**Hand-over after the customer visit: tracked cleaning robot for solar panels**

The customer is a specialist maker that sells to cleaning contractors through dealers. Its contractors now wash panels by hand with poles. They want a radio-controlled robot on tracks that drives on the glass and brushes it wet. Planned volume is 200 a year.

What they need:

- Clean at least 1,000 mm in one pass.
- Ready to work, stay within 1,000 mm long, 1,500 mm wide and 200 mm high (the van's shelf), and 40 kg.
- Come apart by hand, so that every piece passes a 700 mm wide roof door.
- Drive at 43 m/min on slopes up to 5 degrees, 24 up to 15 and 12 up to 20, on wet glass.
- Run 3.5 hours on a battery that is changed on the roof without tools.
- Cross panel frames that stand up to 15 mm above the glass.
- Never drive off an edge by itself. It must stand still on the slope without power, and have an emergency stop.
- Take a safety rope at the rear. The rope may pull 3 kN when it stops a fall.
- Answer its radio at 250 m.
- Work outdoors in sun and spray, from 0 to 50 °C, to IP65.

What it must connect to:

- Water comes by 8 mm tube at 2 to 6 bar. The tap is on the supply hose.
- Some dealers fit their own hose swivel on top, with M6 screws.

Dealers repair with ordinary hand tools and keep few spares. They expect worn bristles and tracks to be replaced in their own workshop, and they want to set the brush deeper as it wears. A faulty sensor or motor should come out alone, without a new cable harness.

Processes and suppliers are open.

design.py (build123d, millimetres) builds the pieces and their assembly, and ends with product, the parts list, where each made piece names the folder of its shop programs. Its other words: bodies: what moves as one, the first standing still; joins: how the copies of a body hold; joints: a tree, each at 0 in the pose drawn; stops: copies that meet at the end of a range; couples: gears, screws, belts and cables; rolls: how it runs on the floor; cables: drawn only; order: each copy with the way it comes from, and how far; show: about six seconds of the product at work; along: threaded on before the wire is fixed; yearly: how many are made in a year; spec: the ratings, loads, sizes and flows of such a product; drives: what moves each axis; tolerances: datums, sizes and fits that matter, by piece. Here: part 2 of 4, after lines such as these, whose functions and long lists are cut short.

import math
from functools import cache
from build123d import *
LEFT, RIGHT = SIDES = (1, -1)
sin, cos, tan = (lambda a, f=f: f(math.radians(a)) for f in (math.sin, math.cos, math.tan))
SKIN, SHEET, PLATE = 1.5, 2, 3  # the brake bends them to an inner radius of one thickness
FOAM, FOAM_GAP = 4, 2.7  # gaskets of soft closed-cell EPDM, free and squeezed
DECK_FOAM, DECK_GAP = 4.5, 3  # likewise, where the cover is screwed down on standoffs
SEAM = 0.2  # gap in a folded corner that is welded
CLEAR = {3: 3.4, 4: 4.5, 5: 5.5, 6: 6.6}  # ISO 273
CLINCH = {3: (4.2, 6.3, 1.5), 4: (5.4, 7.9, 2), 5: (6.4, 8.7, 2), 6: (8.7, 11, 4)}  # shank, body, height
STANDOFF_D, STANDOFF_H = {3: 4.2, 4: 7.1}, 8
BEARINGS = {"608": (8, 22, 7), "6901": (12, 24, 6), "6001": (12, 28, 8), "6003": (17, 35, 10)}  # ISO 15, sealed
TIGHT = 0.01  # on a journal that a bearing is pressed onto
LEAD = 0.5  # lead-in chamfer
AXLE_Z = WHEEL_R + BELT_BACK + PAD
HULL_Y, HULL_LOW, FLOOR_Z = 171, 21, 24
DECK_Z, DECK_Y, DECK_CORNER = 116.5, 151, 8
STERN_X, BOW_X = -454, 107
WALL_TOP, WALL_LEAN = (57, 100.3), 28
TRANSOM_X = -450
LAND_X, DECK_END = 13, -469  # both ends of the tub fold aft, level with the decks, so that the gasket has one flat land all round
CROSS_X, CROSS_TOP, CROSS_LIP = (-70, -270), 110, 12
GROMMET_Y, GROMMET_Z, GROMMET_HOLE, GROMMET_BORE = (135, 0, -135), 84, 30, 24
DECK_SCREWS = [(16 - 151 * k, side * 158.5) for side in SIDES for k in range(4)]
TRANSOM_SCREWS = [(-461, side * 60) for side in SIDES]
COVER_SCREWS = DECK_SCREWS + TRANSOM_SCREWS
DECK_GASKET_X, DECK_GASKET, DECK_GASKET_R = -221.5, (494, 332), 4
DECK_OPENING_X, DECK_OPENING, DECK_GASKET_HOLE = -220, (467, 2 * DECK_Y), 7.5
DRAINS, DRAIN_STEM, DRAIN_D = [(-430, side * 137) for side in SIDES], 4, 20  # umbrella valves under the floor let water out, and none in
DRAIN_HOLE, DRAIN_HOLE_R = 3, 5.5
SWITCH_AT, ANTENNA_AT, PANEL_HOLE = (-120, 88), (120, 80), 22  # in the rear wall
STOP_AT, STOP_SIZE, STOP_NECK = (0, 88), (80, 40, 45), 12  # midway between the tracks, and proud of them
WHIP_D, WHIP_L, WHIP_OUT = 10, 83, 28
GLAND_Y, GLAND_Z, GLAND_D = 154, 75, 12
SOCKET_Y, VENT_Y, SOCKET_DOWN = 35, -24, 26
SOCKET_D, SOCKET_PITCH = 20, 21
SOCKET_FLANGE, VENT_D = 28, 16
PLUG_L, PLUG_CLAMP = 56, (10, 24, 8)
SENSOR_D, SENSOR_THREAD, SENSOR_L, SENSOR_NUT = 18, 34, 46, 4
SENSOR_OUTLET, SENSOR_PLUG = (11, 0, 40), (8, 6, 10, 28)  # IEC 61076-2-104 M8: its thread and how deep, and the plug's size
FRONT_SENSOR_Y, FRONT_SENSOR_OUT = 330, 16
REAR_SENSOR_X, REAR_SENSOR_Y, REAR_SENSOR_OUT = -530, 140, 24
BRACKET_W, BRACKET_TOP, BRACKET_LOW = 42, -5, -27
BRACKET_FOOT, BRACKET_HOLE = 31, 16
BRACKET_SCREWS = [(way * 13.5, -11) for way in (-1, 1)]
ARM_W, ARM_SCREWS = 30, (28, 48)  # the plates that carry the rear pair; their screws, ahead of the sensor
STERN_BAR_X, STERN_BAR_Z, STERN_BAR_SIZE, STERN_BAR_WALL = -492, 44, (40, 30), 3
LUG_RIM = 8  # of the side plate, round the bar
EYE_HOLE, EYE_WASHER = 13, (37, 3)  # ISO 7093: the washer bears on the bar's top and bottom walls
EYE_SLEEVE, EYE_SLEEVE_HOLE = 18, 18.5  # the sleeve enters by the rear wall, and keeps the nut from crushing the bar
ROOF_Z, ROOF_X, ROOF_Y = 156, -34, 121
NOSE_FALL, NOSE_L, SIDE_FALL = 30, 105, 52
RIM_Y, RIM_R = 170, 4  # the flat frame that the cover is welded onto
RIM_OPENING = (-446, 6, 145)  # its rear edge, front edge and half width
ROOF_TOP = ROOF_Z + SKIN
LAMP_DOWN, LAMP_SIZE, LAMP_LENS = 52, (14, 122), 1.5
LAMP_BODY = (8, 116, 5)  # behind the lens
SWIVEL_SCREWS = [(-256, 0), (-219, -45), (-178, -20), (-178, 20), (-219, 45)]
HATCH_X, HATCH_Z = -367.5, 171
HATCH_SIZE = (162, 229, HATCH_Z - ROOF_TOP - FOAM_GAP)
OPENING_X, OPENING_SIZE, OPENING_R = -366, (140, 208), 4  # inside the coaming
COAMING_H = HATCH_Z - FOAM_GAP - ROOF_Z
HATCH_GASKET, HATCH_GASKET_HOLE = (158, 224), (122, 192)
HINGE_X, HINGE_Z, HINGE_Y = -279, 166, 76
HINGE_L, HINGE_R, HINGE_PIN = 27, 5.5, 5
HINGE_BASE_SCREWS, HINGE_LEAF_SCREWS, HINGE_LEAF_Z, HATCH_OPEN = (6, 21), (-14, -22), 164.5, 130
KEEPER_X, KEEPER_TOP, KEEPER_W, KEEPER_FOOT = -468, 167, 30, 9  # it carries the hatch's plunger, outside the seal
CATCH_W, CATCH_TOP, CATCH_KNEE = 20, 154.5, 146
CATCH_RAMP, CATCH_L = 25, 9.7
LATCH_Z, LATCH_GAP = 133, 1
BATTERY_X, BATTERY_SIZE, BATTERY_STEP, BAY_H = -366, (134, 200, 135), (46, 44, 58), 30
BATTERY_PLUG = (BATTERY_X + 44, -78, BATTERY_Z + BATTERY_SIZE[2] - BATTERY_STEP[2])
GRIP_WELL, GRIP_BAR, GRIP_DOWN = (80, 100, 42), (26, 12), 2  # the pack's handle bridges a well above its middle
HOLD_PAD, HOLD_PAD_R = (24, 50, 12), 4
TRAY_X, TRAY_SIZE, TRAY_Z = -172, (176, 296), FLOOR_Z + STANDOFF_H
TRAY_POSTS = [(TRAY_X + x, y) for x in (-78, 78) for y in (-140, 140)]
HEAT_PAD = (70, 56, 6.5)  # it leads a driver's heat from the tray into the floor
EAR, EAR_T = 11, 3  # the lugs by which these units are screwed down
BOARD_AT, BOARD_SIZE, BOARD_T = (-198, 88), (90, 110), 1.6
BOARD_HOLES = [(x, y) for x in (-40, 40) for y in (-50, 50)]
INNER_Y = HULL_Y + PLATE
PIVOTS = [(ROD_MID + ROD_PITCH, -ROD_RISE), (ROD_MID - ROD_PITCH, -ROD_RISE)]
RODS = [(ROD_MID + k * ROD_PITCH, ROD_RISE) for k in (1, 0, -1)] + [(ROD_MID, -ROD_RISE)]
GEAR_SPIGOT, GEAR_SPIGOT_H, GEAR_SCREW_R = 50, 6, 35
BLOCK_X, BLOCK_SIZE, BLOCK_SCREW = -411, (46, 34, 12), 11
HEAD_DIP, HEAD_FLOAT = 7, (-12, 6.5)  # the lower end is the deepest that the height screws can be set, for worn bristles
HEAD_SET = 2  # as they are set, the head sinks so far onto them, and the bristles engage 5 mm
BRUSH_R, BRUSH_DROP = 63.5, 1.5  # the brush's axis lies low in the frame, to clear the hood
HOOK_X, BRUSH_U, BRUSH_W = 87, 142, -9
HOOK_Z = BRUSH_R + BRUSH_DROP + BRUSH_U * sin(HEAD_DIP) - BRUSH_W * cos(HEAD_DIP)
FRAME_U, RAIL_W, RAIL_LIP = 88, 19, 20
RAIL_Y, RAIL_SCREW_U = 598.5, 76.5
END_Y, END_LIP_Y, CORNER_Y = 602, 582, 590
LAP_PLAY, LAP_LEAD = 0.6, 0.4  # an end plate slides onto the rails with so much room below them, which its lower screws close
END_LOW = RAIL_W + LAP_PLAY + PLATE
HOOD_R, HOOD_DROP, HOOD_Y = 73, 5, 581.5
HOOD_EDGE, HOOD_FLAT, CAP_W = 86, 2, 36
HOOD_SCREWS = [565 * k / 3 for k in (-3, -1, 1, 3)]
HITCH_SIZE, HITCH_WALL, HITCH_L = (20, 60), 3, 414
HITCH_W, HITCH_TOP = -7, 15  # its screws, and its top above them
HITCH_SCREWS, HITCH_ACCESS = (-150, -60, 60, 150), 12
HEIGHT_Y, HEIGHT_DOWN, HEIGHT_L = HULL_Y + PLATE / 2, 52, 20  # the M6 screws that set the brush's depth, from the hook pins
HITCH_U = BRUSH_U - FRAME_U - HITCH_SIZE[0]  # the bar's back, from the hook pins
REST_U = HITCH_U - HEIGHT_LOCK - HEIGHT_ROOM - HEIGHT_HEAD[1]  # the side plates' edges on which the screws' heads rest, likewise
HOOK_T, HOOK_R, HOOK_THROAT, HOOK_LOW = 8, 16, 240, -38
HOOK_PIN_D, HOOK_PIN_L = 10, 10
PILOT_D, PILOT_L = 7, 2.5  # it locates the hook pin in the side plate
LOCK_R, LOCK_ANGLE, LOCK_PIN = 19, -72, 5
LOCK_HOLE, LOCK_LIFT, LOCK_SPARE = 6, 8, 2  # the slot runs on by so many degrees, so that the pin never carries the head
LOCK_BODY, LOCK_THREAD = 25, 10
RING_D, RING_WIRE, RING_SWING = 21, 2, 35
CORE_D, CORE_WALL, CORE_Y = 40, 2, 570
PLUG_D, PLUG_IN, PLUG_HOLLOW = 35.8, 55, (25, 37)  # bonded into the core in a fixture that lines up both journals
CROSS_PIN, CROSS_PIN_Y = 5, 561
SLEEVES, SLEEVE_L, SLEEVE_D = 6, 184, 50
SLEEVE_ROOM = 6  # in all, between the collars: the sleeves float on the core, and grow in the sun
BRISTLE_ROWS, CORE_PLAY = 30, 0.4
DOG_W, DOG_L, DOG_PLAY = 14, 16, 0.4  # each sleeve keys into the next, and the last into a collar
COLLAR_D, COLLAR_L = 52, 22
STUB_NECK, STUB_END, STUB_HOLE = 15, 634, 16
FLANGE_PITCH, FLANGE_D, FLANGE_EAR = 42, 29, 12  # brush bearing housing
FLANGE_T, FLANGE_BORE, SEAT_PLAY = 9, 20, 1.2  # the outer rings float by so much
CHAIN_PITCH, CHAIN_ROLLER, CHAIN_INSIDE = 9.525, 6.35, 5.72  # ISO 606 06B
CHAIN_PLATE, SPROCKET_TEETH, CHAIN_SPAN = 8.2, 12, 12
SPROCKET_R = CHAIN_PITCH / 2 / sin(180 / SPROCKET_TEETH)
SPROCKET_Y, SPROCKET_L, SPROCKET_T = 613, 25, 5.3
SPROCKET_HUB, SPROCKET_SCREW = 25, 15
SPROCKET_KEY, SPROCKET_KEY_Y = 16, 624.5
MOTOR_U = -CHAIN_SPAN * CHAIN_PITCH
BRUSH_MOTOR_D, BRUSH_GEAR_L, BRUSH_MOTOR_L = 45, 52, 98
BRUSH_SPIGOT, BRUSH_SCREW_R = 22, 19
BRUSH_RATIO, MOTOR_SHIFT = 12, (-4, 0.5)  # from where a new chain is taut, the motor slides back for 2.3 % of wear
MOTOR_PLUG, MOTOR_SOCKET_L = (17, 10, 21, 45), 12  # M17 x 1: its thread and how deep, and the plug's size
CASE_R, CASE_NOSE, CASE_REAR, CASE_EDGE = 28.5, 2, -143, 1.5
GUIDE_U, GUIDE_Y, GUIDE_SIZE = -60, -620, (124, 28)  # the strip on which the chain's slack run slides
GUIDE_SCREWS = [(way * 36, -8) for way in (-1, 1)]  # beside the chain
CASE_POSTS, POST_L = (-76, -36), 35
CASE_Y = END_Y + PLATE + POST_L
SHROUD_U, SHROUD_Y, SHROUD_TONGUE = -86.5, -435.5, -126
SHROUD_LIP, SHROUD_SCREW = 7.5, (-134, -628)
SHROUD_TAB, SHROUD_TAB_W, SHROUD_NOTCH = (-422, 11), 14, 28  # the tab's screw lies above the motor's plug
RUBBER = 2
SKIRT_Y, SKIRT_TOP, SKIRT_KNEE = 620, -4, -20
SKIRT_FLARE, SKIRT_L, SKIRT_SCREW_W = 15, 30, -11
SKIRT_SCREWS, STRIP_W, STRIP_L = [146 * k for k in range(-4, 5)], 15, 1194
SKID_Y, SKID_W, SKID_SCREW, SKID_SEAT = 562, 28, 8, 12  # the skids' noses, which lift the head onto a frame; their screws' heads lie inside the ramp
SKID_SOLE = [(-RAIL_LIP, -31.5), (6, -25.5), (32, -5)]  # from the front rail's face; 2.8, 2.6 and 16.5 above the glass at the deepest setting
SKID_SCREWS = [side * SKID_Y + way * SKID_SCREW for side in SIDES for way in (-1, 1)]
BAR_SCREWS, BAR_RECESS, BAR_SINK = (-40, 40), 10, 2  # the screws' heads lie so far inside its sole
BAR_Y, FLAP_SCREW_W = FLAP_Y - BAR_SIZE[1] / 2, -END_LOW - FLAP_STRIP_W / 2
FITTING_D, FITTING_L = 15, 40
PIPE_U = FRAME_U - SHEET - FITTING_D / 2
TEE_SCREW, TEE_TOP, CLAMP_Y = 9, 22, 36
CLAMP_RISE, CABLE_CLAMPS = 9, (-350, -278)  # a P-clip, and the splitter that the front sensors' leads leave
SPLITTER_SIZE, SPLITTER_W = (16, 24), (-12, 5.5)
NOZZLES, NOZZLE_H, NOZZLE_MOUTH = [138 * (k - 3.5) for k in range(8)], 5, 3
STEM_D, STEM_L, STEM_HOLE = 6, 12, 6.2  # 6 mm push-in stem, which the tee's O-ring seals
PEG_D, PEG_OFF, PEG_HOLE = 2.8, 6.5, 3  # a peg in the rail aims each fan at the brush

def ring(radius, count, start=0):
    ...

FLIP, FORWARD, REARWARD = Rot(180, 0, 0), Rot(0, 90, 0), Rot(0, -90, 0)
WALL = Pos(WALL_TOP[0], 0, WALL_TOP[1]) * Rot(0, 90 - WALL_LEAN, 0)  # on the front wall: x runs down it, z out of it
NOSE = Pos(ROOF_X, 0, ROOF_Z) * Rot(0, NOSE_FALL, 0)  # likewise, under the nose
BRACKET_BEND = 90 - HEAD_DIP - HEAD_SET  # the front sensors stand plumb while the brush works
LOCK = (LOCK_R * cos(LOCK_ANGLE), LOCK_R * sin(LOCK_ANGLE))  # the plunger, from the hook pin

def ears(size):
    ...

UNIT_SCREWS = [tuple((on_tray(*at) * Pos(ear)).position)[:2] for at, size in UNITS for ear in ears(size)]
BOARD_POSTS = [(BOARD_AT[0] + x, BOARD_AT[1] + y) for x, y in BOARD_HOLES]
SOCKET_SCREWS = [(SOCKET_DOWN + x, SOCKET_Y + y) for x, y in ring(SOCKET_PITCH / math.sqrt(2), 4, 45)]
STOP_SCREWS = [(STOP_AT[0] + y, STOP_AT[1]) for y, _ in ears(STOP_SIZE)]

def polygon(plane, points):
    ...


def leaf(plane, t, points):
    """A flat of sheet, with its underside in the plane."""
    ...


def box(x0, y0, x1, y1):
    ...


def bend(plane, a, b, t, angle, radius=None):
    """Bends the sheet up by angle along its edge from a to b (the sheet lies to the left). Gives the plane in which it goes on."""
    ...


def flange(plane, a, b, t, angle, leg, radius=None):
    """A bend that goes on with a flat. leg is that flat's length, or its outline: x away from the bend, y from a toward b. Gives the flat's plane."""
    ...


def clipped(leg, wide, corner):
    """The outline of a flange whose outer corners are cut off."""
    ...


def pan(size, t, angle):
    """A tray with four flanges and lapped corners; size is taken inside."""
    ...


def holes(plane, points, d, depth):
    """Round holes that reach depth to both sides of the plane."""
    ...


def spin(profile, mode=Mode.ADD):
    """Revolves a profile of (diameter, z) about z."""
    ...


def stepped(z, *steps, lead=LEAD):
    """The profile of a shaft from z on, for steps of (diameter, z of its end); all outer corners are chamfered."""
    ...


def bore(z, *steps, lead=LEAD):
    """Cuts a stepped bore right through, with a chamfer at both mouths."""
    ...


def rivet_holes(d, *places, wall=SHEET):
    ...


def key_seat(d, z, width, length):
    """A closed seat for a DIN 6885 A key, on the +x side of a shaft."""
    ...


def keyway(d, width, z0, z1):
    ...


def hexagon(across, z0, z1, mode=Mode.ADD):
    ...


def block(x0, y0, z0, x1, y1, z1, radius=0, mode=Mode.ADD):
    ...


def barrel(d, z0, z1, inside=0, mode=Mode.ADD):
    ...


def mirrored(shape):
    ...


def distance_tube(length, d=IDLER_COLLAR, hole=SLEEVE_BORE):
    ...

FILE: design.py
@cache
def make_brush_gear_case():
    with BuildPart() as case:
        spin(stepped(-BRUSH_GEAR_L, (BRUSH_MOTOR_D, 0), (BRUSH_SPIGOT, 2)))
        spin([(0, -BRUSH_GEAR_L), (10, -BRUSH_GEAR_L), (10, 4 - BRUSH_GEAR_L), (35, 4 - BRUSH_GEAR_L), (35, -18), (12.1, -18), (12.1, 2), (0, 2)], Mode.SUBTRACT)
        holes(Plane.XY, ring(BRUSH_SCREW_R, 4, 45), 4, 10)  # M4
    return case.part


@cache
def make_brush_gear_output():
    with BuildPart() as carrier:
        spin(stepped(4.1 - BRUSH_GEAR_L, (34, -18.1), (12, STUB_END - END_Y)))
        barrel(9.9, -BRUSH_GEAR_L, -34.8, mode=Mode.SUBTRACT)
        key_seat(12, SPROCKET_KEY_Y - END_Y, 4, SPROCKET_KEY)
    return carrier.part


@cache
def make_brush_motor_stator():
    front, end = -BRUSH_GEAR_L, -BRUSH_GEAR_L - BRUSH_MOTOR_L
    with BuildPart() as stator:
        spin(stepped(end - MOTOR_SOCKET_L, (MOTOR_PLUG[0], end), (BRUSH_MOTOR_D, front)))
        spin([(0, end + 8), (8.1, end + 8), (8.1, end + 15.9), (25, end + 15.9), (25, front - 9.9), (8.1, front - 9.9), (8.1, front), (0, front)], Mode.SUBTRACT)
    return stator.part


@cache
def make_brush_motor_rotor():
    front, end = -BRUSH_GEAR_L, -BRUSH_GEAR_L - BRUSH_MOTOR_L
    with BuildPart() as rotor:
        spin(stepped(end + 9, (8, end + 16), (24, front - 10), (8, front + 4), (9.5, -35)))
    return rotor.part


# Hull: one weldment of two side plates, the tub, two cross members, the battery bay and the rear bar. Its seams are welded through, and ground flush on the gasket's land


@cache
def make_side_plate_right():
    """The origin is the front axle, on the inner face. Its nose is the bracket that carries the head, and the height screw bears on its front edge; its tail holds the rear bar."""
    low, top, pin = HULL_LOW - AXLE_Z, DECK_Z - 2 * PLATE - AXLE_Z, (HOOK_X, HOOK_Z - AXLE_Z)
    play = math.degrees((LOCK_HOLE - LOCK_PIN) / 2 / LOCK_R)
    working = lambda u, w: tuple((Pos(pin) * Rot(0, 0, -HEAD_DIP - HEAD_SET) * Pos(u, w)).position)[:2]
    tail = (STERN_BAR_X - STERN_BAR_SIZE[0] / 2 - LUG_RIM, STERN_BAR_Z + STERN_BAR_SIZE[1] / 2 + LUG_RIM - AXLE_Z)
    deck, length = HULL_Y - PLATE - DECK_Y, BOW_X - DECK_END
    with BuildPart() as plate:
        with BuildSketch() as web:
            Polygon((tail[0], low), (BOW_X, low), (BOW_X, top), (DECK_END, top), tail, align=None)
            fillet(web.vertices().group_by(Axis.X)[0], LUG_RIM)
            with Locations((STERN_BAR_X, STERN_BAR_Z - AXLE_Z)):
                Rectangle(*(size + 2 * SEAM for size in STERN_BAR_SIZE), mode=Mode.SUBTRACT)
            Polygon(*[working(*corner) for corner in box(REST_U, -HOOK_Z, BOW_X, 0)], align=None, mode=Mode.SUBTRACT)  # square to the height screw
            with BuildLine(mode=Mode.PRIVATE) as path:
                CenterArc(pin, LOCK_R, LOCK_ANGLE - HEAD_DIP - HEAD_FLOAT[1] - LOCK_SPARE, HEAD_FLOAT[1] - HEAD_FLOAT[0] + LOCK_SPARE - play)
            SlotArc(path.edge(), LOCK_HOLE, mode=Mode.SUBTRACT)  # the plunger's slot keeps the hook on its pin, and ends the head's rise
        extrude(amount=PLATE)
        flange(Plane.XY, (BOW_X, top), (DECK_END, top), PLATE, -90, [(0, 0), (deck - DECK_CORNER, 0), (deck, DECK_CORNER), (deck, length), (0, length)])
        holes(Plane.XY, [(0, 0)], GEAR_SPIGOT + 1, PLATE)
        holes(Plane.XY, [*ring(GEAR_SCREW_R, 4, 45), *RODS, *PIVOTS, (BLOCK_X, -BLOCK_SCREW), (BLOCK_X, BLOCK_SCREW)], CLEAR[5], PLATE)
        holes(Plane.XY, [pin], PILOT_D + 0.2, PLATE)
        holes(Plane.XZ.offset(AXLE_Z - DECK_Z), [(x, y - HULL_Y) for x, y in DECK_SCREWS if y > 0], STANDOFF_D[4], PLATE)
    return plate.part


@cache
def make_side_plate_left():
    return mirrored(make_side_plate_right())


@cache
def make_tub():
    """The origin lies under the floor, below the front axle. At each end its shoulders are welded under the decks, and a tongue rises between them to the gasket's land."""
    back = lambda angle: 2 * SHEET * tan(angle / 2)
    chin, brow = 90 + WALL_LEAN, 90 - WALL_LEAN - NOSE_FALL
    rise, climb, width, inset = WALL_TOP[1] - FLOOR_Z, DECK_Z - WALL_TOP[1], 2 * HULL_Y, HULL_Y - DECK_Y + SEAM
    front, rear = WALL_TOP[0] + rise * tan(WALL_LEAN) - back(chin), TRANSOM_X + back(90)
    slope, high = rise / cos(WALL_LEAN) - back(chin) - back(brow), DECK_Z - FLOOR_Z - 2 * back(90)
    shoulder, tongue = (climb - PLATE - SEAM) / sin(NOSE_FALL) - back(brow), climb / sin(NOSE_FALL) - back(brow) - back(NOSE_FALL)
    both_sides = lambda edge: edge + [(run, width - across) for run, across in reversed(edge)]
    wall, stern = Plane(Pos(0, 0, -FLOOR_Z) * WALL), Plane.YZ.shift_origin((0, 0, -FLOOR_Z)).offset(TRANSOM_X)
    with BuildPart() as tub:
        floor = leaf(Plane.XY, SHEET, box(rear, -HULL_Y, front, HULL_Y))
        flat = flange(floor, (front, -HULL_Y), (front, HULL_Y), SHEET, chin, slope)
        flat = flange(flat, (slope, 0), (slope, width), SHEET, brow, both_sides([(0, 0), (shoulder - 6, 0), (shoulder - 1.5, 1), (shoulder, PLATE), (shoulder, inset), (tongue, inset)]))
        flange(flat, (tongue, inset), (tongue, width - inset), SHEET, NOSE_FALL, WALL_TOP[0] - climb / tan(NOSE_FALL) - back(NOSE_FALL) - LAND_X)
        flat = flange(floor, (rear, HULL_Y), (rear, -HULL_Y), SHEET, 90, both_sides([(0, 0), (high - 2, 0), (high, 1)]))
        bend(flat, (high, 2), (high, width - 2), SHEET, -math.degrees(math.asin(1 - (PLATE + SEAM) / back(90))))
        flange(flat, (high, inset), (high, width - inset), SHEET, -90, TRANSOM_X - SHEET - DECK_END)
        holes(floor.offset(DECK_Z - FLOOR_Z), TRANSOM_SCREWS, STANDOFF_D[4], SHEET)
        holes(floor, DRAINS, DRAIN_STEM, SHEET)
        holes(floor, [(x + dx, y + dy) for x, y in DRAINS for dx, dy in ring(DRAIN_HOLE_R, 4)], DRAIN_HOLE, SHEET)
        holes(floor, TRAY_POSTS, STANDOFF_D[4], SHEET)
        holes(wall, [(SOCKET_DOWN, SOCKET_Y)], SOCKET_D + 0.5, SHEET)
        holes(wall, SOCKET_SCREWS, CLINCH[3][0], SHEET)
        holes(wall, [(SOCKET_DOWN, VENT_Y)], VENT_D + 0.5, SHEET)
        holes(stern, [SWITCH_AT], PANEL_HOLE + 0.5, SHEET)
        holes(stern, [STOP_AT], STOP_NECK + 0.5, SHEET)
        holes(stern, STOP_SCREWS, CLINCH[4][0], SHEET)
        holes(stern, [(side * GLAND_Y, GLAND_Z) for side in SIDES], GLAND_D + 0.5, SHEET)
        holes(stern, [ANTENNA_AT], 10.5, SHEET)
    return tub.part


@cache
def make_cross_member():
    """It stands on z = 0."""
    top = CROSS_TOP - FLOOR_Z - 3 * SHEET
    with BuildPart() as member:
        web = leaf(Plane.YZ, SHEET, [(8 - HULL_Y, 0), (HULL_Y - 8, 0), (HULL_Y, 8), (HULL_Y, top), (-HULL_Y, top), (-HULL_Y, 8)])
        flange(web, (DECK_Y - 3, top), (3 - DECK_Y, top), SHEET, 90, CROSS_LIP - 2 * SHEET)
        holes(web, [(y, GROMMET_Z - FLOOR_Z - SHEET) for y in GROMMET_Y], GROMMET_HOLE, SHEET)
    return member.part


@cache
def make_battery_bay():
    with BuildPart() as bay:
        pan((BATTERY_SIZE[0] + 2, BATTERY_SIZE[1] + 2, BAY_H), SHEET, 90)
    return bay.part


@cache
def make_hook_pin():
    with BuildPart() as pin:
        spin(stepped(-PILOT_L, (PILOT_D, 0), (HOOK_PIN_D, HOOK_PIN_L), lead=0.3))
        barrel(5, -PILOT_L, HOOK_PIN_L, mode=Mode.SUBTRACT)  # M5
    return pin.part


STERN_BAR_TOP = STERN_BAR_Z + STERN_BAR_SIZE[1] / 2
ARM_NUTS = [Pos(REAR_SENSOR_X + x, side * REAR_SENSOR_Y, STERN_BAR_TOP) for side in SIDES for x in ARM_SCREWS]


@cache
def make_rear_sensor_bar():
    """A box section that ends flush in the side plates, short of the tracks."""
    with BuildPart() as bar:
        box_section(*STERN_BAR_SIZE, STERN_BAR_WALL, 2 * INNER_Y, STERN_BAR_X, STERN_BAR_Z)
        holes(Plane.YZ.offset(STERN_BAR_X), [(0, STERN_BAR_Z)], EYE_HOLE, STERN_BAR_SIZE[0])
        holes(Plane.YZ.offset(STERN_BAR_X - STERN_BAR_SIZE[0] / 2), [(0, STERN_BAR_Z)], EYE_SLEEVE_HOLE, 2 * STERN_BAR_WALL)
        rivet_holes(4, *ARM_NUTS, wall=STERN_BAR_WALL)
    return bar.part


@cache
def make_rope_eye_sleeve():
    """Stands on the bar's front wall, and ends flush under the eye's collar."""
    return distance_tube(STERN_BAR_SIZE[0] - STERN_BAR_WALL, EYE_SLEEVE, EYE_HOLE)


@cache
def make_sensor_arm():
    """The origin is the sensor's seat."""
    reach = ARM_SCREWS[-1] + 8 - ARM_W / 2
    with BuildPart() as arm:
        with BuildSketch():
            with Locations((reach / 2, 0)):
                SlotCenterToCenter(reach, ARM_W)
        extrude(amount=PLATE)
        holes(Plane.XY, [(0, 0)], SENSOR_D + 0.5, PLATE)
        holes(Plane.XY, [(x, 0) for x in ARM_SCREWS], CLEAR[4], PLATE)
    return arm.part


# Top cover and hatch

RIM_Z = DECK_Z + DECK_GAP
COVER_DROP = ROOF_Z - RIM_Z - SHEET
KEEPER_ROOT = HATCH_X - HATCH_SIZE[0] / 2 - SKIN


@cache
def make_top_cover():
    """The origin lies under the roof. The four corners are welded and ground."""
    back = lambda angle: SKIN * tan(angle / 2)
    rear, front, half = STERN_X + SKIN + back(90), ROOF_X - back(NOSE_FALL), ROOF_Y - back(SIDE_FALL)
    length, slope = front - rear, COVER_DROP / sin(SIDE_FALL) - back(SIDE_FALL)

    def gable(angle, drop, leg=0):
        """The tail or the nose: it widens with the sides as far as drop, and the nose runs on between the decks."""
        knee = drop / sin(angle) - back(angle)
        flare = lambda run: back(SIDE_FALL) + (run + back(angle)) * sin(angle) / tan(SIDE_FALL) - SEAM
        edge = [(0, 0), (4, flare(4)), (knee, flare(knee))] + [(leg - back(angle), flare(knee))] * bool(leg)
        return [(run, -out) for run, out in edge] + [(run, 2 * half + out) for run, out in reversed(edge)]

    reach = lambda run: back(NOSE_FALL) + (run + back(SIDE_FALL)) * sin(SIDE_FALL) / tan(NOSE_FALL) - SEAM
    cheek = [(0, 0), (2, SEAM - back(90)), (slope, SEAM - back(90)), (slope, length + reach(slope)), (3, length + reach(3)), (0, length)]
    with BuildPart() as cover:
        roof = leaf(Plane.XY, SKIN, box(rear, -half, front, half))
        flange(roof, (rear, -half), (front, -half), SKIN, -SIDE_FALL, cheek)
        mirror(about=Plane.XZ)
        flange(roof, (front, -half), (front, half), SKIN, -NOSE_FALL, gable(NOSE_FALL, (DECK_Y - 1 - ROOF_Y) * tan(SIDE_FALL), NOSE_L))
        flange(roof, (rear, half), (rear, -half), SKIN, -90, gable(90, COVER_DROP))
        with BuildSketch():
            with Locations((OPENING_X, 0)):
                RectangleRounded(*(inner + 2 * SKIN for inner in OPENING_SIZE), OPENING_R + SKIN)
        extrude(amount=SKIN, mode=Mode.SUBTRACT)
        with BuildSketch(Plane(Pos(0, 0, -ROOF_Z) * NOSE * Pos(LAMP_DOWN, 0))):
            RectangleRounded(LAMP_BODY[0] + 0.4, LAMP_BODY[1] + 0.4, 1)
        extrude(amount=SKIN, mode=Mode.SUBTRACT)
        holes(roof, SWIVEL_SCREWS, CLEAR[6], SKIN)
        holes(roof, [(HINGE_X, way * (HINGE_Y + y)) for way in SIDES for y in HINGE_BASE_SCREWS], CLEAR[3], SKIN)
    return cover.part


@cache
def make_cover_rim():
    """Tail, sides and nose are welded to it all round, on a flat table; they stiffen it between its screws, and it presses the gasket."""
    rear, front, half = RIM_OPENING
    with BuildPart() as rim:
        block(DECK_END, -RIM_Y, 0, ROOF_X + COVER_DROP / tan(NOSE_FALL), RIM_Y, SHEET, RIM_R)
        block(rear, -half, 0, front, half, SHEET, RIM_R, Mode.SUBTRACT)
        holes(Plane.XY, COVER_SCREWS, CLEAR[4], SHEET)
    return rim.part


@cache
def make_hatch_coaming():
    """Half of the upstand that is welded into the roof's opening."""
    x, y = OPENING_SIZE[0] / 2, OPENING_SIZE[1] / 2 - OPENING_R
    with BuildPart() as coaming:
        web = leaf(Plane.YZ.offset(x), SKIN, box(-y, 0, y, COAMING_H))
        for a, b in (((y, 0), (y, COAMING_H)), ((-y, COAMING_H), (-y, 0))):
            flange(web, a, b, SKIN, -90, x - OPENING_R, OPENING_R)
    return coaming.part


@cache
def make_hatch_catch():
    """It is welded on the cover's tail, at x = 0. As the hatch shuts, the plunger rides down its ramp and springs in under it."""
    half = CATCH_W / 2
    with BuildPart() as catch:
        foot = leaf(Plane.YZ.offset(-SHEET), SHEET, box(-half, 0, half, CATCH_TOP - CATCH_KNEE))
        flange(foot, (-half, 0), (half, 0), SHEET, -CATCH_RAMP, CATCH_L)
    return catch.part


@cache
def make_deck_gasket():
    """One piece, with no joint."""
    with BuildPart() as gasket:
        with BuildSketch():
            with Locations((DECK_GASKET_X, 0)):
                RectangleRounded(*DECK_GASKET, DECK_GASKET_R)
            with Locations((DECK_OPENING_X, 0)):
                RectangleRounded(*DECK_OPENING, DECK_GASKET_R, mode=Mode.SUBTRACT)
        extrude(amount=DECK_FOAM)
        holes(Plane.XY, COVER_SCREWS, DECK_GASKET_HOLE, DECK_FOAM)
    return gasket.part


@cache
def make_swivel_pad():
    """It stiffens the roof where a hose swivel may be bolted on."""
    with BuildPart() as pad:
        with BuildSketch():
            Polygon(*SWIVEL_SCREWS, align=None)
            offset(amount=12)
        extrude(amount=PLATE)
        holes(Plane.XY, SWIVEL_SCREWS, CLINCH[6][0], PLATE)
    return pad.part


@cache
def make_status_lamp():
    """Its lens is bonded onto the outside of the nose."""
    with BuildPart() as lamp:
        for (x, y), z0, z1 in ((LAMP_BODY[:2], -LAMP_BODY[2], SKIN), (LAMP_SIZE, SKIN, SKIN + LAMP_LENS)):
            block(-x / 2, -y / 2, z0, x / 2, y / 2, z1, 0.8)
    return lamp.part


@cache
def make_hatch():
    with BuildPart() as hatch:
        pan(HATCH_SIZE, SKIN, -90)
        holes(Plane.YZ.offset(HATCH_SIZE[0] / 2), [(way * (HINGE_Y + y), HINGE_LEAF_Z - HATCH_Z) for way in SIDES for y in HINGE_LEAF_SCREWS], CLEAR[3], SKIN)
    return hatch.part


@cache
def make_hatch_keeper():
    """The origin is where its top meets the back of the hatch."""
    leg, drop, half = KEEPER_X - KEEPER_ROOT, KEEPER_TOP - LATCH_Z, KEEPER_W / 2
    with BuildPart() as keeper:
        top = leaf(Plane.XY.offset(-PLATE), PLATE, box(leg + PLATE, -half, 0, half))
        flange(top, (leg + PLATE, half), (leg + PLATE, -half), PLATE, -90, drop + KEEPER_FOOT - 2 * PLATE)
        holes(Plane.YZ.offset(leg), [(0, -drop)], LOCK_THREAD + 0.2, PLATE)
    return keeper.part


@cache
def make_hatch_gasket():
    with BuildPart() as gasket:
        with BuildSketch():
            RectangleRounded(*HATCH_GASKET, OPENING_R)
            with Locations((OPENING_X - HATCH_X, 0)):
                RectangleRounded(*HATCH_GASKET_HOLE, OPENING_R, mode=Mode.SUBTRACT)
        extrude(amount=FOAM)
    return gasket.part


@cache
def make_battery_pad():
    with BuildPart() as pad:
        block(-HOLD_PAD[0] / 2, -HOLD_PAD[1] / 2, 0, HOLD_PAD[0] / 2, HOLD_PAD[1] / 2, HOLD_PAD[2], HOLD_PAD_R)
    return pad.part


@cache
def make_hinge_base_left():
    """The origin is on the pin, where the two halves meet. The heel stops the open hatch."""
    foot = ROOF_TOP - HINGE_Z
    with BuildPart() as base:
        with BuildSketch(Plane.XZ):
            Circle(HINGE_R)
            Polygon(*box(-HINGE_R, foot, HINGE_R + 4, 0), align=None)
        extrude(amount=-HINGE_L)
        with BuildSketch(Plane.XZ):
            Circle(HINGE_PIN / 2)
        extrude(amount=10)
        holes(Plane.XY.offset(foot), [(0, y) for y in HINGE_BASE_SCREWS], 3, 8)  # M3
    return base.part


@cache
def make_hinge_leaf_left():
    face = HATCH_X + HATCH_SIZE[0] / 2 + SKIN - HINGE_X
    with BuildPart() as knuckle:
        with BuildSketch(Plane.XZ.offset(0.2)):
            Circle(HINGE_R)
            Polygon(*box(face, -HINGE_R + 0.5, 0, HINGE_R), align=None)
        extrude(amount=HINGE_L)
        holes(Plane.XZ, [(0, 0)], HINGE_PIN + 0.1, 11)
        holes(Plane.YZ.offset(face), [(y, HINGE_LEAF_Z - HINGE_Z) for y in HINGE_LEAF_SCREWS], 3, 8)  # M3
    return knuckle.part


@cache
def make_hinge_base_right():
    return mirrored(make_hinge_base_left())


@cache
def make_hinge_leaf_right():
    return mirrored(make_hinge_leaf_left())


@cache
def make_plunger_body():
    """An M10 x 1 index plunger; its pin stands out below z = 0."""
    with BuildPart() as body:
        barrel(LOCK_THREAD, 0, LOCK_BODY - 5)
        hexagon(10, LOCK_BODY - 5, LOCK_BODY)
        spin([(0, 0), (LOCK_PIN + 0.05, 0), (LOCK_PIN + 0.05, 4), (7.1, 4), (7.1, 9 + LOCK_LIFT), (4.1, 9 + LOCK_LIFT), (4.1, LOCK_BODY), (0, LOCK_BODY)], Mode.SUBTRACT)
    return body.part


@cache
def make_plunger_pin():
    eye = LOCK_BODY + 3.5
    with BuildPart() as pin:
        spin(stepped(0.2 - LOCK_LIFT, (LOCK_PIN, 4), (7, 9), (4, LOCK_BODY + 0.1), (7, eye + 3), lead=0.3))
        with Locations(Pos(0, 0, eye) * Rot(0, -RING_SWING, 0) * Pos(0, 0, RING_D / 2) * FORWARD):
            Torus(RING_D / 2, RING_WIRE / 2)
    return pin.part


# Electrics


@cache
def make_electronics_tray():
    with BuildPart() as tray:
        with BuildSketch():
            with Locations((TRAY_X, 0)):
                RectangleRounded(*TRAY_SIZE, 6)
        extrude(amount=SHEET)
        holes(Plane.XY, TRAY_POSTS, CLEAR[5], SHEET)
        holes(Plane.XY, UNIT_SCREWS, CLINCH[4][0], SHEET)
        holes(Plane.XY, BOARD_POSTS, STANDOFF_D[3], SHEET)
    return tray.part


@cache
def make_controller_board():
    with BuildPart() as board:
        block(-BOARD_SIZE[0] / 2, -BOARD_SIZE[1] / 2, 0, BOARD_SIZE[0] / 2, BOARD_SIZE[1] / 2, BOARD_T)
        holes(Plane.XY, BOARD_HOLES, 3.2, BOARD_T)
    return board.part


@cache
def make_unit(size, terminals=()):
    """A bought case with two lugs, and with terminals at the given places on top."""
    x, y, high = size[0] / 2, size[1] / 2, size[2]
    with BuildPart() as unit:
        block(-x, -y, 0, x, y, EAR_T, 3)
        block(EAR - x, -y, EAR_T, x - EAR, y, high - 5 * bool(terminals), 2)
        for at_x, at_y in terminals:
            block(at_x - 4.5, at_y - 4.5, high - 5, at_x + 4.5, at_y + 4.5, high, 1)
        holes(Plane.XY, ears(size), CLEAR[5], EAR_T)
    return unit.part


DRIVER_TERMINALS = {"plus": (-24, 20), "minus": (-12, 20), "signal": (24, 20), "motor": (24, -20), "hall": (12, -20)}
CONTACTOR_TERMINALS = {"in": (-15, -6), "out": (15, -6), "coil": (0, 9)}
FUSE_TERMINALS, CONTROL_FUSE_TERMINALS = {"in": (15, 0), "out": (-15, 0)}, {"in": (-11, 0), "out": (11, 0)}
BUS_TERMINALS = {(pole, k): (k * 14 - 28, y) for pole, y in (("plus", 7), ("minus", -7)) for k in range(5)}


@cache
def make_battery():
    x, y, high = BATTERY_SIZE[0] / 2, BATTERY_SIZE[1] / 2, BATTERY_SIZE[2]
    at_x, at_y, floor = BATTERY_PLUG[0] - BATTERY_X, BATTERY_PLUG[1], high - BATTERY_STEP[2]
    with BuildPart() as pack:
        block(-x, -y, 0, x, y, high, 6)
        chamfer(pack.edges().group_by(Axis.Z)[0], 2)
        block(x - BATTERY_STEP[0], -y, floor, x, BATTERY_STEP[1] - y, high, mode=Mode.SUBTRACT)
        block(at_x - 4, at_y - 9.5, floor - 10, at_x + 4, at_y + 9.5, floor, 2, Mode.SUBTRACT)  # XT90 socket
        well_x, well_y, bar = GRIP_WELL[0] / 2, GRIP_WELL[1] / 2, GRIP_BAR[0] / 2
        block(-well_x, -well_y, high - GRIP_WELL[2], well_x, well_y, high, 8, Mode.SUBTRACT)
        block(-bar, -well_y, high - GRIP_DOWN - GRIP_BAR[1], bar, well_y, high - GRIP_DOWN)
    return pack.part

@cache
def make_battery_plug():
    with BuildPart() as plug:
        block(-4.02, -9.52, -10, 4.02, 9.52, 0, 2)
        block(-5, -10.5, 0, 5, 10.5, 20, 2)
    return plug.part


@cache
def make_edge_sensor():
    """It looks down from z = 0, and its socket points toward +x."""
    with BuildPart() as sensor:
        spin(stepped(0, (SENSOR_D, SENSOR_THREAD), (SENSOR_D - 2, SENSOR_L)))
        with BuildSketch(Plane.YZ):
            with Locations((0, SENSOR_OUTLET[2])):
                Circle(SENSOR_PLUG[0] / 2)
        extrude(amount=SENSOR_OUTLET[0] + SENSOR_PLUG[1])
    return sensor.part


@cache
def make_heat_pad():
    with BuildPart() as pad:
        block(-HEAT_PAD[0] / 2, -HEAT_PAD[1] / 2, -HEAT_PAD[2], HEAT_PAD[0] / 2, HEAT_PAD[1] / 2, 0)
    return pad.part


@cache
def make_cable_splitter():
    """It is moulded onto the brush cable, which runs along y; its lug lies on x = 0."""
    deep, length = SPLITTER_SIZE
    with BuildPart() as splitter:
        block(0, -length / 2, SPLITTER_W[0], deep, length / 2, SPLITTER_W[1], 1)
        block(0, -4, SPLITTER_W[1], 1.5, 4, CLAMP_RISE + 4)
        holes(Plane.YZ, [(0, CLAMP_RISE)], CLEAR[3], 1.5)
    return splitter.part


@cache
def make_main_switch():
    with BuildPart() as switch:
        spin(stepped(-36, (PANEL_HOLE - 2, -14), (PANEL_HOLE, 0), (34, 4), (24, 10)))
        block(-15, -4, 10, 15, 4, 22, 3)
    return switch.part


@cache
def make_stop_button():
    """A mushroom on its own box, whose neck leads the cable through the wall."""
    high = STOP_SIZE[2]
    with BuildPart() as button:
        add(make_unit(STOP_SIZE))
        barrel(STOP_NECK, -SHEET - 1, 0)
        spin(stepped(high - 2, (29, high + 8), (16, high + 14), (40, high + 24), lead=1.5))
    return button.part


@cache
def make_antenna():
    """A whip along +x, on an elbow."""
    with BuildPart() as antenna:
        spin(stepped(-8, (10, 0), (18, 6), (14, WHIP_OUT + 7)))
        with BuildSketch(Plane.YZ):
            with Locations((0, WHIP_OUT)):
                Circle(WHIP_D / 2)
        extrude(amount=WHIP_L)
        fillet(antenna.edges().group_by(Axis.X)[-1], 3)
    return antenna.part


@cache
def make_vent_cap():
    with BuildPart() as cap:
        spin([(0, -10), (VENT_D, -10), (VENT_D, 0), (24, 0), (24, 1.2), (21, 2.2), (0, 2.5)])
    return cap.part


@cache
def make_socket_gasket():
    """With the tether of the dust cap."""
    half = SOCKET_FLANGE / 2 + 1
    with BuildPart() as gasket:
        block(-half, -half, 0, half, half, 1, 3)
        block(0, -9, 0, half + 18, -5, 1)
        holes(Plane.XY, [(0, 0)], SOCKET_D, 1)
        holes(Plane.XY, ring(SOCKET_PITCH / math.sqrt(2), 4, 45), CLEAR[3], 1)
    return gasket.part


@cache
def make_brush_socket():
    half = SOCKET_FLANGE / 2
    with BuildPart() as socket:
        block(-half, -half, 1, half, half, 4, 3)
        barrel(SOCKET_D, -12, 16)  # M20 x 1
        holes(Plane.XY, ring(SOCKET_PITCH / math.sqrt(2), 4, 45), CLEAR[3], 4)
    return socket.part


@cache
def make_plug_ring():
    with BuildPart() as nut:
        spin(stepped(6, (28, 22), (25, 32), lead=1))
        barrel(SOCKET_D, 6, 32, mode=Mode.SUBTRACT)
        holes(Plane.XY.offset(16), ring(14.4, 20), 2, 7)
    return nut.part


@cache
def make_plug_shell():
    """With the saddle that clamps its cable, and the heads of that saddle's screws."""
    thick, wide, long = PLUG_CLAMP
    with BuildPart() as shell:
        spin(stepped(16, (SOCKET_D, 32), (23, 44), (18, PLUG_L - 4), (12, PLUG_L), lead=1))
        block(-thick / 2, -wide / 2, PLUG_L - 2 - long, thick / 2, wide / 2, PLUG_L - 2, 1.5)
        with BuildSketch(Plane.YZ):
            with Locations(*[(side * (wide / 2 - 3), PLUG_L - 2 - long / 2) for side in SIDES]):
                Circle(2.2)
        extrude(amount=-thick / 2 - 1.5)
    return shell.part


# Brush head

# The rails lie along y, with their backs at x = 0. These are the places of their rivet nuts, by size
RAIL_NUTS = [*[Pos(FRAME_U - RAIL_SCREW_U, y, RAIL_W) for y in (CORNER_Y, -CORNER_Y, *HOOD_SCREWS)], *[FLIP * Pos(FRAME_U - RAIL_SCREW_U, side * CORNER_Y, RAIL_W) for side in SIDES]]
BRACKET_NUTS = [(side * FRONT_SENSOR_Y + y, w) for side in SIDES for y, w in BRACKET_SCREWS]
REAR_RAIL_NUTS = {
    3: [Pos(0, y, CLAMP_RISE) * REARWARD for y in CABLE_CLAMPS],
    4: [Pos(0, y, w) * REARWARD for y, w in (SHROUD_TAB, *BRACKET_NUTS)],
    5: RAIL_NUTS,
    6: [Pos(0, y, HITCH_W) * REARWARD for y in HITCH_SCREWS],
}


def box_section(deep, high, wall, length, x, z=0):
    with BuildSketch(Plane.XZ) as section:
        with Locations((x, z)):
            Rectangle(deep, high)
            Rectangle(deep - 2 * wall, high - 2 * wall, mode=Mode.SUBTRACT)
    extrude(section.sketch, amount=length / 2, both=True)


def front_rail_blank():
    """The front rail as bent, with only the holes that hold its spray line and the notch for the inlet. The spray line lies in its channel."""
    half = RAIL_W - 2 * SHEET
    with BuildPart() as channel:
        web = leaf(Plane.YZ, SHEET, box(-RAIL_Y, -half, RAIL_Y, half))
        flange(web, (RAIL_Y, half), (-RAIL_Y, half), SHEET, 90, RAIL_LIP - 2 * SHEET)
        flange(web, (-RAIL_Y, -half), (RAIL_Y, -half), SHEET, 90, RAIL_LIP - 2 * SHEET)
        holes(web, [(side * y, w) for side in SIDES for y, w in ((TEE_SCREW, TEE_SCREW), (CLAMP_Y, CLAMP_RISE))], CLEAR[3], SHEET)
        with BuildSketch(Plane.XY.offset(RAIL_W)):
            with Locations((RAIL_LIP, 0)):
                Rectangle(2 * (RAIL_LIP - 2 * SHEET - 0.4), FITTING_D - 2)  # for the inlet
        extrude(amount=-SHEET, mode=Mode.SUBTRACT)
    return channel.part


@cache
def make_front_rail():
    with BuildPart() as channel:
        add(front_rail_blank())
        holes(Plane.YZ, [(y, SKIRT_SCREW_W) for y in SKIRT_SCREWS + SKID_SCREWS], CLINCH[4][0], SHEET)
        holes(Plane.XY.offset(-RAIL_W), [(FRAME_U - PIPE_U, y) for y in NOZZLES], STEM_HOLE, SHEET)
        holes(Plane.XY.offset(-RAIL_W), [(FRAME_U - PIPE_U + PEG_OFF, y) for y in NOZZLES], PEG_HOLE, SHEET)
        rivet_holes(5, *RAIL_NUTS)
    return channel.part


@cache
def make_rear_rail():
    """A closed section, as the head twists it when it hangs on its stops."""
    with BuildPart() as rail:
        box_section(RAIL_LIP, 2 * RAIL_W, SHEET, 2 * RAIL_Y, RAIL_LIP / 2)
        for d, places in REAR_RAIL_NUTS.items():
            rivet_holes(d, *places)
    return rail.part


@cache
def make_sensor_bracket():
    """Its back lies on the rear rail, at x = 0."""
    half = BRACKET_W / 2
    with BuildPart() as bracket:
        back = leaf(Plane.YZ, SHEET, box(-half, BRACKET_LOW, half, BRACKET_TOP))
        foot = flange(back, (-half, BRACKET_LOW), (half, BRACKET_LOW), SHEET, BRACKET_BEND, clipped(BRACKET_FOOT, BRACKET_W, 8))
        holes(back, BRACKET_SCREWS, CLEAR[4], SHEET)
        holes(foot, [(BRACKET_HOLE, half)], SENSOR_D + 0.5, SHEET)
    return bracket.part


def end_plate_blank(side):
    """A channel whose flanges lap over the rails; the origin lies on its inner face, level with the middle of the rails. The right one carries the motor."""
    half, u = RAIL_W - PLATE, FRAME_U - 1
    low, high = sorted((-side * half, side * (half + LAP_PLAY)))
    with BuildPart() as plate:
        leaf(Plane.XY, PLATE, box(-u, low, u, high))
        flange(Plane.XY, (u, high), (-u, high), PLATE, -90, END_Y - PLATE - END_LIP_Y)
        flange(Plane.XY, (-u, low), (u, low), PLATE, -90, END_Y - PLATE - END_LIP_Y)
        holes(Plane.XZ, [(way * RAIL_SCREW_U, CORNER_Y - END_Y) for way in (-1, 1)], CLEAR[5], END_LOW)
        holes(Plane.XZ.offset(-side * END_LOW), [(u, BAR_Y - END_Y) for u in BAR_SCREWS], CLINCH[4][0], PLATE)
        holes(Plane.XY, [(way * FLANGE_PITCH / 2, side * BRUSH_DROP) for way in (-1, 1)], CLEAR[5], PLATE)
        holes(Plane.XY, [(0, side * BRUSH_DROP)], STUB_HOLE, PLATE)
        if side == RIGHT:
            with BuildSketch():
                with Locations((MOTOR_U, -BRUSH_DROP)):
                    RectangleRounded(BRUSH_MOTOR_D + 3, BRUSH_MOTOR_D, 4)
                Polygon(*box(MOTOR_U, low, -u, high), align=None)
                # Slots, by which the chain is tensioned
                with Locations((MOTOR_U + sum(MOTOR_SHIFT) / 2, -BRUSH_DROP)):
                    SlotCenterToCenter(MOTOR_SHIFT[1] - MOTOR_SHIFT[0], BRUSH_SPIGOT + 0.4, mode=Mode.SUBTRACT)
                    with Locations(*ring(BRUSH_SCREW_R, 4, 45)):
                        SlotCenterToCenter(MOTOR_SHIFT[1] - MOTOR_SHIFT[0], CLEAR[4], mode=Mode.SUBTRACT)
            extrude(amount=PLATE)
            holes(Plane.XY, [(u, 0) for u in CASE_POSTS], CLEAR[4], PLATE)
    return plate.part


def end_plate(side):
    """The inner edges of its flanges are broken, to lead it onto the rails."""
    with BuildPart() as plate:
        add(end_plate_blank(side))
        chamfer(plate.edges().filter_by(Axis.X).group_by(Axis.Z)[0].sort_by(Axis.Y)[1:3], LAP_LEAD)
    return plate.part


@cache
def make_idle_end_plate():
    return end_plate(LEFT)


@cache
def make_drive_end_plate():
    return end_plate(RIGHT)


def hood_angle():
    """How steeply the arch meets its flanges."""
    inside, angle = HOOD_R - SKIN, 60
    for _ in range(20):
        angle = math.degrees(math.acos((RAIL_W + HOOD_DROP + 2 * SKIN + HOOD_FLAT * sin(angle)) / (inside + 2 * SKIN)))
    return angle


@cache
def make_hood():
    angle, length = hood_angle(), 2 * HOOD_Y
    foot = (HOOD_R + SKIN) * sin(angle) + HOOD_FLAT * cos(angle)
    with BuildPart() as hood:
        flat = leaf(Plane.XY.offset(RAIL_W), SKIN, box(-HOOD_EDGE, -HOOD_Y, -foot, HOOD_Y))
        flat = flange(flat, (-foot, -HOOD_Y), (-foot, HOOD_Y), SKIN, angle, HOOD_FLAT)
        flat = flange(flat, (HOOD_FLAT, 0), (HOOD_FLAT, length), SKIN, -2 * angle, HOOD_FLAT, HOOD_R - SKIN)
        flange(flat, (HOOD_FLAT, 0), (HOOD_FLAT, length), SKIN, angle, HOOD_EDGE - foot)
        holes(Plane.XY.offset(RAIL_W), [(way * RAIL_SCREW_U, y) for way in (-1, 1) for y in HOOD_SCREWS], CLEAR[5], SKIN)
        block(foot, -FITTING_D / 2, RAIL_W, HOOD_EDGE, FITTING_D / 2, RAIL_W + SKIN, mode=Mode.SUBTRACT)  # for the inlet
    return hood.part


@cache
def make_hood_cap():
    with BuildPart() as cap:
        with BuildSketch():
            with Locations((0, -HOOD_DROP)):
                Circle(HOOD_R - SKIN)
            Polygon(*box(-HOOD_R, CAP_W, HOOD_R, HOOD_R), align=None, mode=Mode.INTERSECT)
        extrude(amount=SKIN / 2, both=True)
    return cap.part


HEIGHT_W = -BRUSH_W - HEIGHT_DOWN
HEIGHT_HOLES = [(side * HEIGHT_Y, HEIGHT_W - HITCH_W) for side in SIDES]
HEIGHT_NUTS = [Pos(-HITCH_SIZE[0], *at) * REARWARD for at in HEIGHT_HOLES]


@cache
def make_hitch_bar():
    """The origin lies on the rear rail, midway along the row of screws."""
    deep, high = HITCH_SIZE
    with BuildPart() as bar:
        box_section(deep, high, HITCH_WALL, HITCH_L, -deep / 2, HITCH_TOP - high / 2)
        holes(Plane.YZ, [(y, 0) for y in HITCH_SCREWS] + HEIGHT_HOLES, CLEAR[6], HITCH_WALL)
        holes(Plane.YZ.offset(-deep), [(y, 0) for y in HITCH_SCREWS], HITCH_ACCESS, HITCH_WALL)  # for the screws' heads
        rivet_holes(6, *HEIGHT_NUTS, wall=HITCH_WALL)
    return bar.part


@cache
def make_hook():
    """The origin is the hook pin."""
    with BuildPart() as hook:
        with BuildSketch():
            Circle(HOOK_R)
            Polygon((0, 0), (-6, LOCK[1]), (-6, HOOK_LOW + 6), (0, HOOK_LOW), (HITCH_U, HOOK_LOW), (HITCH_U, -9), (HOOK_R * cos(48), HOOK_R * sin(48)), align=None)
            with Locations(Rot(0, 0, HOOK_THROAT) * Pos(HOOK_R, 0)):
                SlotCenterToCenter(2 * HOOK_R, HOOK_PIN_D + 0.2, mode=Mode.SUBTRACT)
        extrude(amount=HOOK_T / 2, both=True)
        holes(Plane.XY, [LOCK], LOCK_THREAD, HOOK_T)  # M10 x 1
    return hook.part


@cache
def make_brush_core():
    with BuildPart() as core:
        barrel(CORE_D, -CORE_Y, CORE_Y, CORE_D - 2 * CORE_WALL)
        holes(Plane.XZ, [(0, side * CROSS_PIN_Y) for side in SIDES], CROSS_PIN, CORE_D)
    return core.part


JOURNAL_Y = END_Y - FLANGE_T + SEAT_PLAY / 2


def brush_stub(end):
    """z is the distance from the robot's middle."""
    spin(stepped(CORE_Y - PLUG_IN, (PLUG_D, CORE_Y), (CORE_D - 1, CORE_Y + 3), (STUB_NECK, JOURNAL_Y), (BEARINGS["6901"][0] + TIGHT, end)))
    barrel(PLUG_HOLLOW[0], CORE_Y - PLUG_IN, CORE_Y - PLUG_IN + PLUG_HOLLOW[1], mode=Mode.SUBTRACT)
    holes(Plane.XZ, [(0, CROSS_PIN_Y)], CROSS_PIN, CORE_D)


@cache
def make_idle_stub():
    with BuildPart() as stub:
        brush_stub(END_Y + PLATE)
    return stub.part


@cache
def make_drive_stub():
    with BuildPart() as stub:
        brush_stub(STUB_END)
        key_seat(BEARINGS["6901"][0], SPROCKET_KEY_Y, 4, SPROCKET_KEY)
    return stub.part


BRISTLE_Y = SLEEVES * SLEEVE_L / 2
BRUSH_COLLAR_Y = BRISTLE_Y + SLEEVE_ROOM / 2
COLLAR_PIN = CROSS_PIN_Y - BRUSH_COLLAR_Y  # from the collar's inner face
SLEEVE_GAP = SLEEVE_ROOM / (SLEEVES + 1)  # the room is shared by all the joints
SLEEVE_TURN = 180 / BRISTLE_ROWS  # from one sleeve to the next, so that their rows are staggered


@cache
def make_brush_collar():
    with BuildPart() as collar:
        spin(stepped(0, (COLLAR_D, COLLAR_L), lead=1))
        bore(0, (CORE_D + CORE_PLAY, COLLAR_L))
        block(-COLLAR_D, -(DOG_W + DOG_PLAY) / 2, 0, COLLAR_D, (DOG_W + DOG_PLAY) / 2, DOG_L, mode=Mode.SUBTRACT)
        holes(Plane.XZ, [(0, COLLAR_PIN)], CROSS_PIN, COLLAR_D)
    return collar.part


@cache
def make_bristle_sleeve():
    with BuildPart() as sleeve:
        with BuildSketch():
            with PolarLocations(0, BRISTLE_ROWS):
                Polygon((SLEEVE_D / 2 - 2, -1.2), (BRUSH_R, -3), (BRUSH_R, 3), (SLEEVE_D / 2 - 2, 1.2), align=None)
            Circle(BRUSH_R - 0.01, mode=Mode.INTERSECT)
            Circle(SLEEVE_D / 2)
            Circle((CORE_D + CORE_PLAY) / 2, mode=Mode.SUBTRACT)
        extrude(amount=SLEEVE_L)
        with BuildSketch(Plane.XY.offset(SLEEVE_L)):
            Rectangle(2 * SLEEVE_D, DOG_W)
            Circle(SLEEVE_D / 2, mode=Mode.INTERSECT)
            Circle((CORE_D + CORE_PLAY) / 2, mode=Mode.SUBTRACT)
        extrude(amount=DOG_L)
        with BuildSketch():
            Rectangle(SLEEVE_D + DOG_PLAY, DOG_W + DOG_PLAY, rotation=-SLEEVE_TURN)
        extrude(amount=DOG_L + DOG_PLAY, mode=Mode.SUBTRACT)
    return sleeve.part


@cache
def make_brush_bearing_housing():
    """z = 0 lies on the end plate. The seat is open toward the brush, so that plate and housing draw off together when the sleeves are changed."""
    _, outside, width = BEARINGS["6901"]
    floor = FLANGE_T - width - SEAT_PLAY
    lean = math.degrees(math.asin((FLANGE_D - FLANGE_EAR) / FLANGE_PITCH))
    flank = [(x + d / 2 * sin(lean), d / 2 * cos(lean)) for x, d in ((FLANGE_PITCH / 2, FLANGE_EAR), (0, FLANGE_D))]
    with BuildPart() as housing:
        with BuildSketch():
            SlotCenterToCenter(FLANGE_PITCH, FLANGE_EAR)
            Circle(FLANGE_D / 2)
            Polygon(*flank, *[(-x, y) for x, y in reversed(flank)], *[(-x, -y) for x, y in flank], *[(x, -y) for x, y in reversed(flank)], align=None)
        extrude(amount=FLANGE_T)
        spin([(0, 0), (FLANGE_BORE, 0), (FLANGE_BORE, floor), (outside, floor), (outside, FLANGE_T - LEAD), (outside + 2 * LEAD, FLANGE_T), (0, FLANGE_T)], Mode.SUBTRACT)
        holes(Plane.XY, [(way * FLANGE_PITCH / 2, 0) for way in (-1, 1)], 5, FLANGE_T)  # M5
    return housing.part


@cache
def make_sprocket():
    seat = CHAIN_ROLLER / 2 + 0.05
    with BuildPart() as sprocket:
        with BuildSketch():
            Circle(SPROCKET_R + 2)
            with PolarLocations(SPROCKET_R, SPROCKET_TEETH, 90):
                Circle(seat, mode=Mode.SUBTRACT)
                Polygon((-seat * sin(25), -seat * cos(25)), (3, -seat * cos(25) - 2.1), (3, seat * cos(25) + 2.1), (-seat * sin(25), seat * cos(25)), align=None, mode=Mode.SUBTRACT)
        extrude(amount=SPROCKET_T)
        barrel(SPROCKET_HUB, 0, SPROCKET_L)
        barrel(12, 0, SPROCKET_L, mode=Mode.SUBTRACT)
        keyway(12, 4, 0, SPROCKET_L)
        holes(Plane.YZ.offset(-SPROCKET_HUB / 2), [(0, SPROCKET_SCREW)], 4, SPROCKET_HUB / 2)  # M4 set screw
    return sprocket.part


@cache
def make_chain():
    wrap = ring(SPROCKET_R, SPROCKET_TEETH, -90)[: SPROCKET_TEETH // 2 + 1]
    half = wrap + [(-k * CHAIN_PITCH, SPROCKET_R) for k in range(1, CHAIN_SPAN)]
    with BuildPart() as chain:
        with BuildSketch():
            with Locations(*half, *[(MOTOR_U - u, -w) for u, w in half]):
                Circle(CHAIN_ROLLER / 2)
        extrude(amount=CHAIN_INSIDE / 2, both=True)
        with BuildSketch(Plane.XY.offset(CHAIN_INSIDE / 2), Plane.XY.offset(-CHAIN_INSIDE / 2 - 2.5)):
            with Locations((MOTOR_U / 2, 0)):
                SlotCenterToCenter(-MOTOR_U, 2 * SPROCKET_R + CHAIN_PLATE)
                SlotCenterToCenter(-MOTOR_U, 2 * SPROCKET_R - CHAIN_PLATE, mode=Mode.SUBTRACT)
        extrude(amount=2.5)
    return chain.part


@cache
def make_case_post():
    with BuildPart() as post:
        hexagon(7, 0, POST_L)
        barrel(4, 0, POST_L, mode=Mode.SUBTRACT)  # M4
    return post.part


def chain_case_blank():
    with BuildPart() as face:
        with BuildSketch() as outline:
            with BuildLine():
                Polyline((CASE_NOSE, CASE_R), (CASE_REAR + SEAM, CASE_R), (CASE_REAR + SEAM, -CASE_R), (CASE_NOSE, -CASE_R))
                ThreePointArc((CASE_NOSE, -CASE_R), (CASE_NOSE + CASE_R, 0), (CASE_NOSE, CASE_R))
            make_face()
            fillet(outline.vertices().group_by(Axis.X)[0], SHEET)
        extrude(amount=SHEET)
        holes(Plane.XY, [(u, 0) for u in CASE_POSTS], CLEAR[4], SHEET)
    return face.part


@cache
def make_chain_case_face():
    with BuildPart() as face:
        add(chain_case_blank())
        fillet(face.faces().sort_by(Axis.Z)[-1].outer_wire().edges(), CASE_EDGE)
    return face.part


@cache
def make_chain_case_band():
    """In the head's frame; y = 0 is the edge that is welded to the face."""
    rear, width = CASE_REAR + SKIN, POST_L - 0.5
    with BuildPart() as band:
        top = leaf(Plane.XY.offset(CASE_R - SKIN), SKIN, box(rear, 0, CASE_NOSE, width))
        flange(top, (CASE_NOSE, 0), (CASE_NOSE, width), SKIN, -180, CASE_NOSE - rear, CASE_R - SKIN)
        holes(top, [(SHROUD_SCREW[0], SHROUD_SCREW[1] + CASE_Y)], CLINCH[4][0], SKIN)
        holes(Plane.XY.offset(-CASE_R), [(GUIDE_U + u, GUIDE_Y + y + CASE_Y) for u, y in GUIDE_SCREWS], CLEAR[3], SKIN)
    return band.part


@cache
def make_chain_guide():
    """It lies in the chain case, 1 mm under a taut chain."""
    with BuildPart() as guide:
        with BuildSketch():
            RectangleRounded(*GUIDE_SIZE, 2)
        extrude(amount=SHEET)
        holes(Plane.XY, GUIDE_SCREWS, CLEAR[3], SHEET)
    return guide.part


@cache
def make_motor_cover():
    """In the head's frame. Its tongue lies on the chain case, and a tab on the rear rail."""
    rear, front, inner, outer = CASE_REAR + SKIN, SHROUD_U - SKIN, SHROUD_Y - SKIN, -CASE_Y - SHEET
    wall, leg = -FRAME_U - 2 * SKIN, 2 * CASE_R - SKIN
    with BuildPart() as cover:
        top = leaf(Plane.XY.offset(CASE_R), SKIN, [(rear, outer), (SHROUD_TONGUE, outer), (SHROUD_TONGUE, -END_Y - 2), (front, -END_Y - 2), (front, inner), (rear, inner)])
        flange(top, (rear, inner), (rear, outer), SKIN, -90, box(0, -2 * SKIN, leg, inner - outer))
        flange(top, (front, 1 - END_LIP_Y), (front, inner), SKIN, -90, SHROUD_LIP - SKIN)
        end = flange(top, (wall, inner), (rear, inner), SKIN, -90, box(0, 0, leg, wall - rear + SKIN - SEAM))
        tab = CASE_R - SKIN - SHROUD_TAB[1]
        flange(end, (tab - SHROUD_TAB_W / 2, 0), (tab + SHROUD_TAB_W / 2, 0), SKIN, 90, 17)
        holes(top, [SHROUD_SCREW], CLEAR[4], SKIN)
        with BuildSketch(Plane.XZ.offset(-SHROUD_Y)):  # so that it lifts off the motor's plug
            with Locations((MOTOR_U + sum(MOTOR_SHIFT) / 2, -BRUSH_DROP - CASE_R)):
                SlotCenterToCenter(2 * CASE_R, SHROUD_NOTCH, rotation=90)
        extrude(amount=-SKIN, mode=Mode.SUBTRACT)
        holes(Plane.YZ.offset(-FRAME_U), [SHROUD_TAB], CLEAR[5], SKIN)
    return cover.part


@cache
def make_front_skirt():
    with BuildPart() as skirt:
        top = leaf(Plane.YZ, RUBBER, box(-SKIRT_Y, SKIRT_KNEE, SKIRT_Y, SKIRT_TOP))
        flange(top, (-SKIRT_Y, SKIRT_KNEE), (SKIRT_Y, SKIRT_KNEE), RUBBER, SKIRT_FLARE, SKIRT_L, 10)
        holes(top, [(y, SKIRT_SCREW_W) for y in SKIRT_SCREWS + SKID_SCREWS], CLEAR[4], RUBBER)
        for side in SIDES:  # notches for the skids' noses
            block(-1, side * SKID_Y - SKID_W / 2 - 1, SKIRT_KNEE - 2 * SKIRT_L, SKIRT_L, side * SKID_Y + SKID_W / 2 + 1, -RAIL_W, mode=Mode.SUBTRACT)
    return skirt.part


@cache
def make_skirt_strip():
    with BuildPart() as strip:
        leaf(Plane.YZ, SHEET, box(-STRIP_L / 2, -STRIP_W / 2, STRIP_L / 2, STRIP_W / 2))
        holes(Plane.YZ, [(y, 0) for y in SKIRT_SCREWS + SKID_SCREWS], CLEAR[4], SHEET)
    return strip.part


@cache
def make_skid_nose():
    """It seats on the skirt's strip and under the front rail, whose face lies on x = 0."""
    seat, reach, screws = RUBBER + SHEET, SKID_SOLE[-1][0], [(way * SKID_SCREW, SKIRT_SCREW_W) for way in (-1, 1)]
    with BuildPart() as nose:
        extrude(polygon(Plane.XZ, [(seat, -2), (seat, -RAIL_W), (-RAIL_LIP, -RAIL_W), *SKID_SOLE, (reach, -2)]), amount=SKID_W / 2, both=True)
        holes(Plane.YZ, screws, CLEAR[4], SKID_SEAT + 1)
        holes(Plane.YZ.offset(SKID_SEAT + reach), screws, 8, reach)  # for the screws' heads
    return nose.part
